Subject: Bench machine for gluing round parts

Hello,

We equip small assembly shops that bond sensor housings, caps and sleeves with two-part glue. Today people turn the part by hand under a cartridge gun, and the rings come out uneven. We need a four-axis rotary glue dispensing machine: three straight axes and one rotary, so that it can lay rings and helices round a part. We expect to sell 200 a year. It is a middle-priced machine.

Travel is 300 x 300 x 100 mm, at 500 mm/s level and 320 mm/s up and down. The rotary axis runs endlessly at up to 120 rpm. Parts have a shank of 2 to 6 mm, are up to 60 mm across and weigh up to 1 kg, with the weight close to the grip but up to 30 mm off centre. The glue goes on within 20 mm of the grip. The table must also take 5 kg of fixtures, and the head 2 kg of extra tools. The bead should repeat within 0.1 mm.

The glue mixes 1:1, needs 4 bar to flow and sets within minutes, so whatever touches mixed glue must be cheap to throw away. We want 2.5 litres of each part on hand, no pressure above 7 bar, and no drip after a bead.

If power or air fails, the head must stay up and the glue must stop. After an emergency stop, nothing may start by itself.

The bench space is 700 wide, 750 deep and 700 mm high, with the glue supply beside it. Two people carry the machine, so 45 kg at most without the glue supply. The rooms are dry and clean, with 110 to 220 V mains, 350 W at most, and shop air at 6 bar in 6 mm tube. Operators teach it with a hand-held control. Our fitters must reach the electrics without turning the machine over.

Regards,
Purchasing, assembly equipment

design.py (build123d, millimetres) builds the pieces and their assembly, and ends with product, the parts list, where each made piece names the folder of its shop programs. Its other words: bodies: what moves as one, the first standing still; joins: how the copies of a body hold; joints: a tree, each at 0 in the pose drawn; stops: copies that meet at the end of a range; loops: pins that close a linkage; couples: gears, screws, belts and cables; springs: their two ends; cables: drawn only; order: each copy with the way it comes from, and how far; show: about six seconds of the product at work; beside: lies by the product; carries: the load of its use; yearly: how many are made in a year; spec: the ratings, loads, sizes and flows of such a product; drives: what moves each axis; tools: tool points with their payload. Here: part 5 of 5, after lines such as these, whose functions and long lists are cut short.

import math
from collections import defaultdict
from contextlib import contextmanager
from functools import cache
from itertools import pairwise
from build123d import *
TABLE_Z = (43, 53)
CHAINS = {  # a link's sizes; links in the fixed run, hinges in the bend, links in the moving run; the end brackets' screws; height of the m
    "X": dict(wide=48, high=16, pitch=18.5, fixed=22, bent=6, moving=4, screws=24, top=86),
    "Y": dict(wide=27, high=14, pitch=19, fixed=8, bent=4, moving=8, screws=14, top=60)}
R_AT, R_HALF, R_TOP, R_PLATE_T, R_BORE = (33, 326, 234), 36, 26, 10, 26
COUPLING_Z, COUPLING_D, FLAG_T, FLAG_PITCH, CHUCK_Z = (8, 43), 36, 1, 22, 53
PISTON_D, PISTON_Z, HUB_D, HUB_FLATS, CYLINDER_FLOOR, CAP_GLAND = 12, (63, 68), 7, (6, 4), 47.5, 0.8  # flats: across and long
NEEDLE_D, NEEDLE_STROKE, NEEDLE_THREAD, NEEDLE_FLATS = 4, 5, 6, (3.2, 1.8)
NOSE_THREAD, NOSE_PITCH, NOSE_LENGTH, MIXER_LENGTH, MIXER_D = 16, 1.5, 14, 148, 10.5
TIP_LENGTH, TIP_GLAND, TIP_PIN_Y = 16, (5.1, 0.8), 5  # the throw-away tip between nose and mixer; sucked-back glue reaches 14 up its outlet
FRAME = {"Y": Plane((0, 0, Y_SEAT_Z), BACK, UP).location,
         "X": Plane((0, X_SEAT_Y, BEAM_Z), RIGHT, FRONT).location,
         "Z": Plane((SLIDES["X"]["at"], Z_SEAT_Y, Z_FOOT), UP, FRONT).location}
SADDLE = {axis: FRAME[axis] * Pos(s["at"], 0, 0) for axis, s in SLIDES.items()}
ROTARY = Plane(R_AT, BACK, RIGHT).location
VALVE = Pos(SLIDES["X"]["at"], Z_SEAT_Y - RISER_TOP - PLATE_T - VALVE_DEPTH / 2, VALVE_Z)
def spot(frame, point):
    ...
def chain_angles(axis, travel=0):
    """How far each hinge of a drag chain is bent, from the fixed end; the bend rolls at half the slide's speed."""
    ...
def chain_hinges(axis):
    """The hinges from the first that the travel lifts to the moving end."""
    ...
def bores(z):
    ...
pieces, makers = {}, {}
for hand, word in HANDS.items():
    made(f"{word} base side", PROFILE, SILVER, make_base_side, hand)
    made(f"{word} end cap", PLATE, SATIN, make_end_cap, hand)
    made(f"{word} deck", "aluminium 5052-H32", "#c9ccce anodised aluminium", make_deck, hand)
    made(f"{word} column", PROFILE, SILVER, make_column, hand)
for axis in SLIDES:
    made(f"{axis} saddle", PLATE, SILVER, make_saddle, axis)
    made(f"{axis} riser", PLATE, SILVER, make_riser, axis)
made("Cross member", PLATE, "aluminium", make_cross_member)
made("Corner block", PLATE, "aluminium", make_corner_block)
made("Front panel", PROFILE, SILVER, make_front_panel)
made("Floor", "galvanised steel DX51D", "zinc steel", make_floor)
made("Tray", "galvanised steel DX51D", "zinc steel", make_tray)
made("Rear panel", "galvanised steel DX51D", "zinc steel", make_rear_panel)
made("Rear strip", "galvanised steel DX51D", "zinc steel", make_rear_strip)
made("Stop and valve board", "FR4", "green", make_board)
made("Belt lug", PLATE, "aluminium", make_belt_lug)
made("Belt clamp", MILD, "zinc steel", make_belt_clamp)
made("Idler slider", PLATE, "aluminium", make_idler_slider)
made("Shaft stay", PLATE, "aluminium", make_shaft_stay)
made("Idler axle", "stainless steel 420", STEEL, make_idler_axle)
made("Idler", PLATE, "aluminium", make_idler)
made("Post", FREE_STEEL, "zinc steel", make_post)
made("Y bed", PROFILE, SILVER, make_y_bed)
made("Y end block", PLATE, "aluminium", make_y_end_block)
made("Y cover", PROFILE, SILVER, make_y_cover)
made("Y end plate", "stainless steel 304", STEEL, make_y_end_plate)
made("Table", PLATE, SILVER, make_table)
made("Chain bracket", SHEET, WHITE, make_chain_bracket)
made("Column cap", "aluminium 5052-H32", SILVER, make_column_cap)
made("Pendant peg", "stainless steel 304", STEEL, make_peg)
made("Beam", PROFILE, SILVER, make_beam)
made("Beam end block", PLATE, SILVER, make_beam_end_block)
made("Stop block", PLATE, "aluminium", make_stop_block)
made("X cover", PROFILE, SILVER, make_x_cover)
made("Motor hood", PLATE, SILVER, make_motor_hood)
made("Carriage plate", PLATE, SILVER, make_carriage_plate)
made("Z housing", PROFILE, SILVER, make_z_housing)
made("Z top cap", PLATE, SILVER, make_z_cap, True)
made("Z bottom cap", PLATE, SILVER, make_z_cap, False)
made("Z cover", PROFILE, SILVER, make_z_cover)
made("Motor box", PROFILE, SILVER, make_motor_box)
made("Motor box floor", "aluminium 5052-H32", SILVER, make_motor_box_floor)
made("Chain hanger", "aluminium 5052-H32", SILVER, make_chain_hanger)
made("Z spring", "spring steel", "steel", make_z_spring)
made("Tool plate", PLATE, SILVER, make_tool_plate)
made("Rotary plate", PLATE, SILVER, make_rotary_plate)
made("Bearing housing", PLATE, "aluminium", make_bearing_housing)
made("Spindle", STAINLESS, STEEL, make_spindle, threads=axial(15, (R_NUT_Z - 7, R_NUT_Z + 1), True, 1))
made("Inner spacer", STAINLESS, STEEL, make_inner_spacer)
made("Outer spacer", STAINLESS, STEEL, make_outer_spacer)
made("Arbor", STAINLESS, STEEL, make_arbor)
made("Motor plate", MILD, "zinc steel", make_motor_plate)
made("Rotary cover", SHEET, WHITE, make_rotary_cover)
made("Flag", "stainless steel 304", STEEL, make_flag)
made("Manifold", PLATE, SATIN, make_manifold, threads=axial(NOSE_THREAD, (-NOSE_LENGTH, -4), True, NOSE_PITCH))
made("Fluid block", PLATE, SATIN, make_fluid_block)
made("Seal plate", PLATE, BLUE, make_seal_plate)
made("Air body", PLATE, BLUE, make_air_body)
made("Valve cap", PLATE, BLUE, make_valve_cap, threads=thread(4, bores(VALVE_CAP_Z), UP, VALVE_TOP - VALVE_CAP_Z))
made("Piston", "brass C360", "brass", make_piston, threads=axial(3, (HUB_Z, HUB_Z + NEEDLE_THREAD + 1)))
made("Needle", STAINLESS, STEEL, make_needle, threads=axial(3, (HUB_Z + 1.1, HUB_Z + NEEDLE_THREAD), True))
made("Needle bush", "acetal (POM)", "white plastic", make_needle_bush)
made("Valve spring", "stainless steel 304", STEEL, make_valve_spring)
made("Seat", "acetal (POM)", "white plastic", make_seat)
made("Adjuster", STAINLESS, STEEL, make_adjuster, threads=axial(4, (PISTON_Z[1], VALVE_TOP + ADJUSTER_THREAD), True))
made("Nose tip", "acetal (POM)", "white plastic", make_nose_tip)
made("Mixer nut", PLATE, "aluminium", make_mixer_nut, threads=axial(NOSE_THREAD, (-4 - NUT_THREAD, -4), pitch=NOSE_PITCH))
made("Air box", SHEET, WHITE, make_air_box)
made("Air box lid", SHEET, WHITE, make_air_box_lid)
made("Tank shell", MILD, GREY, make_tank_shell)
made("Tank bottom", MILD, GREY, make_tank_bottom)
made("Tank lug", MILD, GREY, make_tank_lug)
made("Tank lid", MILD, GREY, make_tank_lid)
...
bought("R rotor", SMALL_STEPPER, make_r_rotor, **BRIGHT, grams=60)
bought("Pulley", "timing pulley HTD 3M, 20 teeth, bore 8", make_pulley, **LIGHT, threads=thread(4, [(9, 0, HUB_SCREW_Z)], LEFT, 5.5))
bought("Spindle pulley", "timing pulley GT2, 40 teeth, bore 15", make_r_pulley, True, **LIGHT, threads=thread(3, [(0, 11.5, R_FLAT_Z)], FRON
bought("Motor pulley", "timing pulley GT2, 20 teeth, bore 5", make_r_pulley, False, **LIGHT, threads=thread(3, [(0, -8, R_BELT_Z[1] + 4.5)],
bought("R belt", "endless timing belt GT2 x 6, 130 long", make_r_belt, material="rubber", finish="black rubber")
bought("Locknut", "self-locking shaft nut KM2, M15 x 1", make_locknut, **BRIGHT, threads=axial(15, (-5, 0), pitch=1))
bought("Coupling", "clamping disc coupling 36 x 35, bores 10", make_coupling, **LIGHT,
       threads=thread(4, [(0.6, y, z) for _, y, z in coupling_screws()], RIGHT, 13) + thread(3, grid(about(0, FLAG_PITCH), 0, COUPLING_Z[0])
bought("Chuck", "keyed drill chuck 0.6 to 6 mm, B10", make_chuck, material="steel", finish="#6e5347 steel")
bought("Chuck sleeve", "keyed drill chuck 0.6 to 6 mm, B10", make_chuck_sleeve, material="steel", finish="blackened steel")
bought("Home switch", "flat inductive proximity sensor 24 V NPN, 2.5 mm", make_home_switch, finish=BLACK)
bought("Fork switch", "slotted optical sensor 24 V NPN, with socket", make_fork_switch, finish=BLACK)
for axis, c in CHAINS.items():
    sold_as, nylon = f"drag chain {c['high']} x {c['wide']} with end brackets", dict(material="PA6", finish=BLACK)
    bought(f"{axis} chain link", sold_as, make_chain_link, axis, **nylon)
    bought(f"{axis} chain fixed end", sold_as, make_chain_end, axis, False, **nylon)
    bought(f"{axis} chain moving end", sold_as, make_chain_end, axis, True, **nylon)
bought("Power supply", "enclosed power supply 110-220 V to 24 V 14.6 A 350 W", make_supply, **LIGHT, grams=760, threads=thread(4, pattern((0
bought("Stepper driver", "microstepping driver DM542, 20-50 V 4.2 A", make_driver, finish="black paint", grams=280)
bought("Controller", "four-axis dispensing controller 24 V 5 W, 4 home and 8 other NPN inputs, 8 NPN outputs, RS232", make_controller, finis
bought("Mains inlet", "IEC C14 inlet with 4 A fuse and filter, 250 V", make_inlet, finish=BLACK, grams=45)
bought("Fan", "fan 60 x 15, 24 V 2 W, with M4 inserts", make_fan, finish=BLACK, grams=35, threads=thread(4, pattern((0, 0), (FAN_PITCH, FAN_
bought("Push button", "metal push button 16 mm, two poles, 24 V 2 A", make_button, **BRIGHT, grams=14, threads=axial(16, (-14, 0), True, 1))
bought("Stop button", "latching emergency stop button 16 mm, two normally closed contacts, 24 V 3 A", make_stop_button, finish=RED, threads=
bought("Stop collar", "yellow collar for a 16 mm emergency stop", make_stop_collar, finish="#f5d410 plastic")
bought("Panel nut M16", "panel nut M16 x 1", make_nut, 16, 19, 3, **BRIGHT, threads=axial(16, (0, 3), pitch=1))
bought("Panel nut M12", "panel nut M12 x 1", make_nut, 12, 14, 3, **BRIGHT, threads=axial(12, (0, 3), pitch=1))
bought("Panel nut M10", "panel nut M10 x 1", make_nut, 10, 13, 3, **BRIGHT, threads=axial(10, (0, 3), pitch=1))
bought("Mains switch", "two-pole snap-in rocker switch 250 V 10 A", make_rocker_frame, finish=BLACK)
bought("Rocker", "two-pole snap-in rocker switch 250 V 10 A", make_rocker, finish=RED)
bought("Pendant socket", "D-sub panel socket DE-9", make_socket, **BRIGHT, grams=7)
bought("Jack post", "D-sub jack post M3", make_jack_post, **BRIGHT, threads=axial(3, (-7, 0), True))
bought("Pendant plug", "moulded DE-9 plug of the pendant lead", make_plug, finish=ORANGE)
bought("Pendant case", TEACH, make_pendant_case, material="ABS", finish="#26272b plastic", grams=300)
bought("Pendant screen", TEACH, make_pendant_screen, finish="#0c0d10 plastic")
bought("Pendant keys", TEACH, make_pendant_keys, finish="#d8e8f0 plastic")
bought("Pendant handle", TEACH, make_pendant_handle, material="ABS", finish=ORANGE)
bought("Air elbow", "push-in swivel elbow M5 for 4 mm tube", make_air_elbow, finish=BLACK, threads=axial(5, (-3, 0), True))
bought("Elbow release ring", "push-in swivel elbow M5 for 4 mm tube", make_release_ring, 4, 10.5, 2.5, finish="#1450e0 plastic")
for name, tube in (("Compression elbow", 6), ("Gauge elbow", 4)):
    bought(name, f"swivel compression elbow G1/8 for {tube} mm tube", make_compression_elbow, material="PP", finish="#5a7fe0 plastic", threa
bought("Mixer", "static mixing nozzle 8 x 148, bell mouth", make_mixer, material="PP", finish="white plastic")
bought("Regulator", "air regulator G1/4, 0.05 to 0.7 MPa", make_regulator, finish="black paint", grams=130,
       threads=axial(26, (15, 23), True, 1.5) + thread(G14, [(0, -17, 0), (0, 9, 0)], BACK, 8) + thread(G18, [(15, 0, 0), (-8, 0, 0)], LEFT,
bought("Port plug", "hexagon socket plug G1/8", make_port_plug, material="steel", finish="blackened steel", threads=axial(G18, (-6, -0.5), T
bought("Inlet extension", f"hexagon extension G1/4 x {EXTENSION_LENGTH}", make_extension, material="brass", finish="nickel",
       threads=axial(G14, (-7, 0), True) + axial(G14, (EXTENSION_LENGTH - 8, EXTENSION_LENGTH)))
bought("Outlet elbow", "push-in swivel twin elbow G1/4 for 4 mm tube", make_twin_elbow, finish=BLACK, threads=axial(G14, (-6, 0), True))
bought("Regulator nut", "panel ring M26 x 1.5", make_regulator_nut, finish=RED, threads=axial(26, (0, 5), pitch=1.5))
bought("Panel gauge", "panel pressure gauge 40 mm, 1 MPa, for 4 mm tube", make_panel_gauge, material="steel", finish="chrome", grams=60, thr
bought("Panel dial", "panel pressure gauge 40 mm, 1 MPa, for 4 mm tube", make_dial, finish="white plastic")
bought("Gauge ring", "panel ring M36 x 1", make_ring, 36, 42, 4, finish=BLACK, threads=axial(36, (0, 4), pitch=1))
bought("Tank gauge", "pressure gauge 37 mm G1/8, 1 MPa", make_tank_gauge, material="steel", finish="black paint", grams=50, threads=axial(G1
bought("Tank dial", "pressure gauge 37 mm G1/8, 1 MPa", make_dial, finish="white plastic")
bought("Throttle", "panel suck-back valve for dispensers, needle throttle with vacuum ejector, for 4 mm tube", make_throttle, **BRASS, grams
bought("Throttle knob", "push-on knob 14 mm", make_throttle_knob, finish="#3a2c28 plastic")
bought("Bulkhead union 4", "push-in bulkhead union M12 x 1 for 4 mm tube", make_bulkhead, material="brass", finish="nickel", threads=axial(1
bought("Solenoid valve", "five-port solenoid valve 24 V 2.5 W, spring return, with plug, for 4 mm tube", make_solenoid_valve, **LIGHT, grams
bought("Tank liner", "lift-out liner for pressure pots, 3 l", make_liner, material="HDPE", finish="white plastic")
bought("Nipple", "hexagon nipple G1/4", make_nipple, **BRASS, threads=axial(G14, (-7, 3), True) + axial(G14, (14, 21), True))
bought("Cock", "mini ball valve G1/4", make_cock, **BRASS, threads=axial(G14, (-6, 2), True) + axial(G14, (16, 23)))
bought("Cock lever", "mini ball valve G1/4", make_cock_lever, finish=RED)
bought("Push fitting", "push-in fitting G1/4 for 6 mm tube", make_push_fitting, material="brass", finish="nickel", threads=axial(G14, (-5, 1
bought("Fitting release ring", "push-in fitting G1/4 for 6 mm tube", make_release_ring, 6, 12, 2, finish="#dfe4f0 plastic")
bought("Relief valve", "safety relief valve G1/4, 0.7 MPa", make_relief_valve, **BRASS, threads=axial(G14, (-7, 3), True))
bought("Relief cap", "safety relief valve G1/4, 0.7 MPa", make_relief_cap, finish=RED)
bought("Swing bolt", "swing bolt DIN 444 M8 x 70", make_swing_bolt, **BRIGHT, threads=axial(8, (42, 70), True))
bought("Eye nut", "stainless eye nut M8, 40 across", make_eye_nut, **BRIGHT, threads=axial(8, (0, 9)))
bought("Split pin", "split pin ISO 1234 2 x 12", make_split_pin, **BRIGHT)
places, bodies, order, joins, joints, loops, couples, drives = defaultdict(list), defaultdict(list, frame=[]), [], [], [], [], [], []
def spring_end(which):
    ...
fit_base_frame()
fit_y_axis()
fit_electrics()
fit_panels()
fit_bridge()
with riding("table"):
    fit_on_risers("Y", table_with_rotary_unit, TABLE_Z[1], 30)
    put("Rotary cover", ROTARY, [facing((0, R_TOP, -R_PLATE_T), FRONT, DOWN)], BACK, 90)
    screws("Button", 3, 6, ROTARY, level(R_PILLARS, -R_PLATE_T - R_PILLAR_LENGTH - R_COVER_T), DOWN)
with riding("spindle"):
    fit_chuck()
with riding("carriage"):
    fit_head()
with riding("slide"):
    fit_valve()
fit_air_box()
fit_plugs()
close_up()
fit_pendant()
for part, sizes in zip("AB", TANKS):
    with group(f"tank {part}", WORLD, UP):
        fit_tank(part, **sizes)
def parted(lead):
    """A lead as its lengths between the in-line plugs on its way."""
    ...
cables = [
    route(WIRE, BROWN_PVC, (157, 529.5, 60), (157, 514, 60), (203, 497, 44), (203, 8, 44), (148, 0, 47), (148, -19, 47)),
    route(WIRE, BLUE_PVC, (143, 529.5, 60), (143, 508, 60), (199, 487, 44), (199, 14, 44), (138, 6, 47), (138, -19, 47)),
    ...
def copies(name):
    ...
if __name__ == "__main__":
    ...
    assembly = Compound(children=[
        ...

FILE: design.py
        *copies("Controller"),  # Controller
        *copies("Mains inlet"),  # Mains inlet
        *copies("Fan"),  # Fan
        *copies("Push button"),  # Push button
        *copies("Stop button"),  # Stop button
        *copies("Stop collar"),  # Stop collar
        *copies("Panel nut M16"),  # Panel nut M16
        *copies("Panel nut M12"),  # Panel nut M12
        *copies("Panel nut M10"),  # Panel nut M10
        *copies("Mains switch"),  # Mains switch
        *copies("Rocker"),  # Rocker
        *copies("Pendant socket"),  # Pendant socket
        *copies("Jack post"),  # Jack post
        *copies("Pendant plug"),  # Pendant plug
        *copies("Pendant case"),  # Pendant case
        *copies("Pendant screen"),  # Pendant screen
        *copies("Pendant keys"),  # Pendant keys
        *copies("Pendant handle"),  # Pendant handle
        *copies("Air elbow"),  # Air elbow
        *copies("Elbow release ring"),  # Elbow release ring
        *copies("Compression elbow"),  # Compression elbow
        *copies("Gauge elbow"),  # Gauge elbow
        *copies("Mixer"),  # Mixer
        *copies("Regulator"),  # Regulator
        *copies("Port plug"),  # Port plug
        *copies("Inlet extension"),  # Inlet extension
        *copies("Outlet elbow"),  # Outlet elbow
        *copies("Regulator nut"),  # Regulator nut
        *copies("Panel gauge"),  # Panel gauge
        *copies("Panel dial"),  # Panel dial
        *copies("Gauge ring"),  # Gauge ring
        *copies("Tank gauge"),  # Tank gauge
        *copies("Tank dial"),  # Tank dial
        *copies("Throttle"),  # Throttle
        *copies("Throttle knob"),  # Throttle knob
        *copies("Bulkhead union 4"),  # Bulkhead union 4
        *copies("Solenoid valve"),  # Solenoid valve
        *copies("Tank liner"),  # Tank liner
        *copies("Nipple"),  # Nipple
        *copies("Cock"),  # Cock
        *copies("Cock lever"),  # Cock lever
        *copies("Push fitting"),  # Push fitting
        *copies("Fitting release ring"),  # Fitting release ring
        *copies("Relief valve"),  # Relief valve
        *copies("Relief cap"),  # Relief cap
        *copies("Swing bolt"),  # Swing bolt
        *copies("Eye nut"),  # Eye nut
        *copies("Split pin"),  # Split pin
        *copies("Cap screw M6x16"),  # Cap screw M6x16
        *copies("Cable bush 16x20"),  # Cable bush 16x20
        *copies("Cap screw M4x20"),  # Cap screw M4x20
        *copies("Cap screw M5x30"),  # Cap screw M5x30
        *copies("Cap screw M3x12"),  # Cap screw M3x12
        *copies("Cable bush 9x5"),  # Cable bush 9x5
        *copies("Button screw M3x8"),  # Button screw M3x8
        *copies("Set screw M4x5"),  # Set screw M4x5
        *copies("Cap screw M4x10"),  # Cap screw M4x10
        *copies("Cap screw M4x16"),  # Cap screw M4x16
        *copies("Button screw M3x6"),  # Button screw M3x6
        *copies("Button screw M4x10"),  # Button screw M4x10
        *copies("Cap screw M4x12"),  # Cap screw M4x12
        *copies("Button screw M3x12"),  # Button screw M3x12
        *copies("Cap screw M3x10"),  # Cap screw M3x10
        *copies("Cap screw M3x8"),  # Cap screw M3x8
        *copies("Cap screw M4x30"),  # Cap screw M4x30
        *copies("Cap screw M3x16"),  # Cap screw M3x16
        *copies("Button screw M4x5"),  # Button screw M4x5
        *copies("Countersunk screw M3x16"),  # Countersunk screw M3x16
        *copies("Cable bush 20x4"),  # Cable bush 20x4
        *copies("Cap screw M3x30"),  # Cap screw M3x30
        *copies("Cable bush 16x4"),  # Cable bush 16x4
        *copies("Countersunk screw M4x35"),  # Countersunk screw M4x35
        *copies("Cap screw M6x10"),  # Cap screw M6x10
        *copies("Button screw M3x16"),  # Button screw M3x16
        *copies("Cable bush 9x10"),  # Cable bush 9x10
        *copies("Set screw M3x4"),  # Set screw M3x4
        *copies("Set screw M3x5"),  # Set screw M3x5
        *copies("Cap screw M5x16"),  # Cap screw M5x16
        *copies("Button screw M3x5"),  # Button screw M3x5
        *copies("Countersunk screw M3x10"),  # Countersunk screw M3x10
        *copies("Countersunk screw M4x16"),  # Countersunk screw M4x16
        *copies("Button screw M4x30"),  # Button screw M4x30
        *copies("Cap screw M3x20"),  # Cap screw M3x20
        *copies("Cable bush 14x5.6"),  # Cable bush 14x5.6
        *copies("Button screw M3x10"),  # Button screw M3x10
        *copies("Cap screw M4x25"),  # Cap screw M4x25
        *copies("Cap screw M3x45"),  # Cap screw M3x45
        *copies("Set screw M4x4"),  # Set screw M4x4
        *copies("Cap screw M3x25"),  # Cap screw M3x25
    ])

NOZZLE = spot(VALVE, (0, 0, -NOSE_LENGTH - TIP_LENGTH - MIXER_LENGTH))
UNDER_NOZZLE = NOZZLE[1] - R_AT[1]  # the Y that brings the spindle's axis under the nozzle
pose = defaultdict(float)


def go(seconds, **to):
    start, cuts, steps = {axis: pose[axis] for axis in to}, {0, 1}, []
    for axis in to.keys() & CHAINS.keys():
        stride, (low, high) = 2 * CHAINS[axis]["pitch"], sorted((start[axis], to[axis]))
        cuts |= {(k * stride - start[axis]) / (to[axis] - start[axis]) for k in range(math.floor(low / stride) + 1, math.ceil(high / stride))}
    for a, b in pairwise(sorted(cuts)):
        move = {axis: round(start[axis] + b * (to[axis] - start[axis]), 6) for axis in to}
        for axis in [axis for axis in CHAINS if axis in to]:
            drawn, before, after = (chain_angles(axis, at) for at in (0, pose[axis], move[axis]))
            move |= {f"{axis} chain hinge {k}": after[k - 1] - drawn[k - 1] for k in chain_hinges(axis)[:-1] if min(before[k - 1], after[k - 1]) < max(drawn)}
        pose.update(move)
        steps.append({"move": move, "seconds": round(seconds * (b - a), 3), "steady": True})
    return steps

product = {
    "name": "Four-axis rotary glue dispensing machine",
    "yearly": 200,
    "pieces": pieces,
    "bodies": dict(bodies),
    "joins": joins,
    "joints": joints,
    "loops": loops,
    "couples": couples,
    "drives": drives,
    "stops": [{"joint": f"valve {part}", "at": at, "between": [f"Piston-{k}", other]}
              for k, part in enumerate("AB", 1) for at, other in ((0, f"Adjuster-{k}"), (NEEDLE_STROKE, "Air body-1"))],
    # The Z spring pulls 2 to 14 N and eases the motor of the slide's own 11 N. Each valve spring shuts its needle with 14 N, also without air.
    "springs": [{"copy": "Z spring-1", "from": ["slide", spot(FRAME["Z"], spring_end(0))], "to": ["carriage", spot(FRAME["Z"], spring_end(1))]},
                *[{"copy": f"Valve spring-{k + 1}", "from": ["slide", spot(VALVE, bores(CYLINDER_FLOOR)[k])], "to": [f"needle {part}", spot(VALVE, bores(PISTON_Z[0])[k])]}
                  for k, part in enumerate("AB")]],
    "cables": [length for lead in cables for length in parted(lead)],
    "order": order,
    "beside": ["Tank shell-1", "Tank shell-2"],  # each whole tank stands free on the bench
    "tools": [{"on": "Tool plate-1", "at": NOZZLE, "payload_kg": 2},
              {"on": "Chuck-1", "at": spot(ROTARY, (0, 0, CHUCK_Z + 37)), "payload_kg": 1},
              {"on": "Table-1", "at": spot(SADDLE["Y"], (0, 0, TABLE_Z[1])), "payload_kg": 5}],
    "carries": [{"on": ["Table-1"], "newtons": 50}, {"on": ["Tool plate-1"], "newtons": 20}, {"on": ["Chuck-1"], "newtons": 10}],
    "show": [*go(1.2, X=-185, Y=-152, Z=40),  # table forward for loading, head parked
             *go(1.2, X=8, Y=UNDER_NOZZLE),
             *go(0.5, Z=-24),
             {"move": {"valve A": NEEDLE_STROKE, "valve B": NEEDLE_STROKE}, "seconds": 0.2},
             *go(1, R=360),  # a ring
             *go(1.6, R=1080, X=25),  # a helix
             {"move": {"valve A": 0, "valve B": 0}, "seconds": 0.2},
             *go(0.3, Z=0),
             *go(0.4, X=0, Y=0)],
    "spec": {"grams": 39000,
             "volts": 220, "watts": 350,
             "loads": [{"in": "Tank shell-1", "bar": 7}],  # where the relief valve opens
             "flows": [{"of": "glue", "bar": 4, "in": spot(places["Compression elbow"][k], (0, 18, 11)), "out": spot(Pos(*NOZZLE), (0, 0, 2)),
                        "open": {f"valve {part}": NEEDLE_STROKE}, "shut": {f"valve {part}": 0}, "bore": 1.5} for k, part in enumerate("AB")]},
}
